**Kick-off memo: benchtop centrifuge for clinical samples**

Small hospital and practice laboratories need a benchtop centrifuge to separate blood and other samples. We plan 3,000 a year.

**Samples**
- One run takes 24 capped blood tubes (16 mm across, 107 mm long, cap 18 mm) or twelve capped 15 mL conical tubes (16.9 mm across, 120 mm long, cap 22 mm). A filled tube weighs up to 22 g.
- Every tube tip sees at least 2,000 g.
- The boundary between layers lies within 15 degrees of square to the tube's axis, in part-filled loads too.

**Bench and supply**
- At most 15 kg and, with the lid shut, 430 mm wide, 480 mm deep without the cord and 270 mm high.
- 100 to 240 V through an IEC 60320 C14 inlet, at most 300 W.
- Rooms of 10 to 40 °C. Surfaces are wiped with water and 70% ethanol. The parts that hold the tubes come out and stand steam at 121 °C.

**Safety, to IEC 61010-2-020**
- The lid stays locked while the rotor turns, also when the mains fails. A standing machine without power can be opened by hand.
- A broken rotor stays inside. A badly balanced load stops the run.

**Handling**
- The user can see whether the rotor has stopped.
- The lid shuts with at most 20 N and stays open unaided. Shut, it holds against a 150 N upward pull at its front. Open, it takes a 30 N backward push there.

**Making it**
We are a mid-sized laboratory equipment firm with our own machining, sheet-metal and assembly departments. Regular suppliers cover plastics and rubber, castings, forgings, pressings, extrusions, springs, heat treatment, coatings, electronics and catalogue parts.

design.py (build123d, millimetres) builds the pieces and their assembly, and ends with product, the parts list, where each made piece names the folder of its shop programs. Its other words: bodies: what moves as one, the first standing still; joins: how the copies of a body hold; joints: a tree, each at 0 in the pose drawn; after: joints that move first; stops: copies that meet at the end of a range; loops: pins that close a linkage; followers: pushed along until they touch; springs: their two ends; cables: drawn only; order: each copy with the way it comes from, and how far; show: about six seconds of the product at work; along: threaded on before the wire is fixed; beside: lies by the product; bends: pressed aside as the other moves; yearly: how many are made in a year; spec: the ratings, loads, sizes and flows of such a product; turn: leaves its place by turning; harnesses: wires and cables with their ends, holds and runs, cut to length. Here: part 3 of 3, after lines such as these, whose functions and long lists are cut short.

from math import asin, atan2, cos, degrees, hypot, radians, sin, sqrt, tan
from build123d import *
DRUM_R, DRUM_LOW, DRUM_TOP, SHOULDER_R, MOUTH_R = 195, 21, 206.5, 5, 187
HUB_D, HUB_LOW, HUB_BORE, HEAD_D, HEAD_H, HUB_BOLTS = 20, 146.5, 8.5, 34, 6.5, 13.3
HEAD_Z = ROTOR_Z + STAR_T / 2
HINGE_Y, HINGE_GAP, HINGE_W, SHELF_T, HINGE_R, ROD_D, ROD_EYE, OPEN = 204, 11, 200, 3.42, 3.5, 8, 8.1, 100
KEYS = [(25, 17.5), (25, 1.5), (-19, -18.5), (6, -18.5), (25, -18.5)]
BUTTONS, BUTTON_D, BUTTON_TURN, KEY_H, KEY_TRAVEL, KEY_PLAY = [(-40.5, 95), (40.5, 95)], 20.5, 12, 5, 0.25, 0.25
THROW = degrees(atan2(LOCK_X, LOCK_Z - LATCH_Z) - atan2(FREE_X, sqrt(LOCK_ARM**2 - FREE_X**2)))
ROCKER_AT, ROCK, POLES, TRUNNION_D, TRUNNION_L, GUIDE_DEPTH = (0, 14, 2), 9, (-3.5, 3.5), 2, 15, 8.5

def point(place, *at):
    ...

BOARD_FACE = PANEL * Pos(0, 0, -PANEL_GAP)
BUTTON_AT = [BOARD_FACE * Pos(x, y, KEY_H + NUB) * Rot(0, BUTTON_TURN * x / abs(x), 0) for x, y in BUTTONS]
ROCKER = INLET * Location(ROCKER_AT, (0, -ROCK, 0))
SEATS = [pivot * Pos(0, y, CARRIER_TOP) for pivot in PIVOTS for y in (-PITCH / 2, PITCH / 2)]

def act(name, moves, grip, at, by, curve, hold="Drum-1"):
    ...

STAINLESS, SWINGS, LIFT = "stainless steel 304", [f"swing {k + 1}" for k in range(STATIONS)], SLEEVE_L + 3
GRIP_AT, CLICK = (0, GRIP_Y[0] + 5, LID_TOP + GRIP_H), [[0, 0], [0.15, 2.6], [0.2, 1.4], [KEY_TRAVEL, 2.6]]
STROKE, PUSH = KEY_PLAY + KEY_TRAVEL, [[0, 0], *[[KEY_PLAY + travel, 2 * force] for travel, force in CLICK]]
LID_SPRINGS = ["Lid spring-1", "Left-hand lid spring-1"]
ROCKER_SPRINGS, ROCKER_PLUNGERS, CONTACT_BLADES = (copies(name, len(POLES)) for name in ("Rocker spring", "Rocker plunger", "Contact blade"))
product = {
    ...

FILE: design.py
    "spec": {
        "size": [2 * DRUM_R, None, 243], "grams": 13000, "volts": 230, "watts": 250, "ip": 20, "rpm": 3500, "rcf": 2300,
        "mates": [["Sleeve-1", "tube 15 hole"], ["Sleeve-2", "16x100 hole"]], "wetted": ["Tube-1"], "meets": ["water", "ethanol"], "range_c": [10, 40],
        "loads": [{"joint": "spin", "newton_metres": 0.45}],
        "work": [{"drive": "plunger", "by": "motor", "out": "latch", "travel": 4.5, "newtons": 590, "rated": 12}],
        "acts": [
            act("switch on", "mains switch", "Mains rocker-1", point(ROCKER, 7.5, 0, 3), [*ROCKER_SPRINGS, *map(list, zip(ROCKER_PLUNGERS, CONTACT_BLADES))],
                [[0, 4.3], [ROCK, 0.4], [2 * ROCK, -3.6]]),
            act("press open", "open button", "Open button-1", point(BUTTON_AT[0], 0, 0, 3.6), ["Button switch-1"], PUSH),
            act("raise lid", "lid", "Grip-1", GRIP_AT, [*LID_SPRINGS, "Ejector spring-1"], [[0, -11], [1.4, -6.5], [1.5, -0.7], [35, 0.2], [70, -0.4], [OPEN, -1.5]]),
            act("rotor fix", "nut", "Rotor nut-1", (0, 0, HEAD_Z + HEAD_H + 3), [["Rotor nut-1", "Rotor hub-1"], "spanner"], [[2520, 20], [30, 30], [0, 4000]], "Rotor star-1"),
            act("load tube", "tube 1", "Tube-1", point(SEATS[0], 0, 0, 24), [["Tube-1", "Sleeve-1"]], [[LIFT, -0.06], [0, -0.06]], "Rotor star-1"),
            act("shut lid", "lid", "Grip-1", GRIP_AT, [*LID_SPRINGS, "Ejector spring-1", "Top ring-1"], [[OPEN, 1.5], [35, 0.1], [1.5, 1], [1.4, 7], [0, 13]]),
            act("key press", "up key", "Key stem-1", point(BOARD_FACE, *KEYS[0], KEY_H), ["Key switch-1"], CLICK),
            act("press start", "start button", "Start button-1", point(BUTTON_AT[1], 0, 0, 3.6), ["Button switch-2"], PUSH),
            act("tube from hole", "tube 1", "Tube-1", point(SEATS[0], 0, 0, 24), [["Tube-1", "Sleeve-1"]], [[0, 0.06], [LIFT, 0.06]], "Rotor star-1"),
        ],
    },
    "show": [
        {"move": {"mains switch": 2 * ROCK}, "seconds": 0.2}, {"light": True, "seconds": 0.2},
        {"move": {"open button": STROKE, "latch": THROW}, "seconds": 0.3}, {"move": {"open button": 0, "lid": OPEN}, "seconds": 1.2},
        {"move": {"tube 1": LIFT}, "seconds": 0.6}, {"move": {"tube 1": 0}, "seconds": 0.6}, {"move": {"lid": 0}, "seconds": 1},
        {"move": {"latch": 0, "start button": STROKE}, "seconds": 0.3},
        {"move": {"start button": 0, "spin": 360, **dict.fromkeys(SWINGS, 90)}, "seconds": 1.2}, {"move": {"spin": 1440}, "seconds": 1.5, "steady": True},
    ],
}
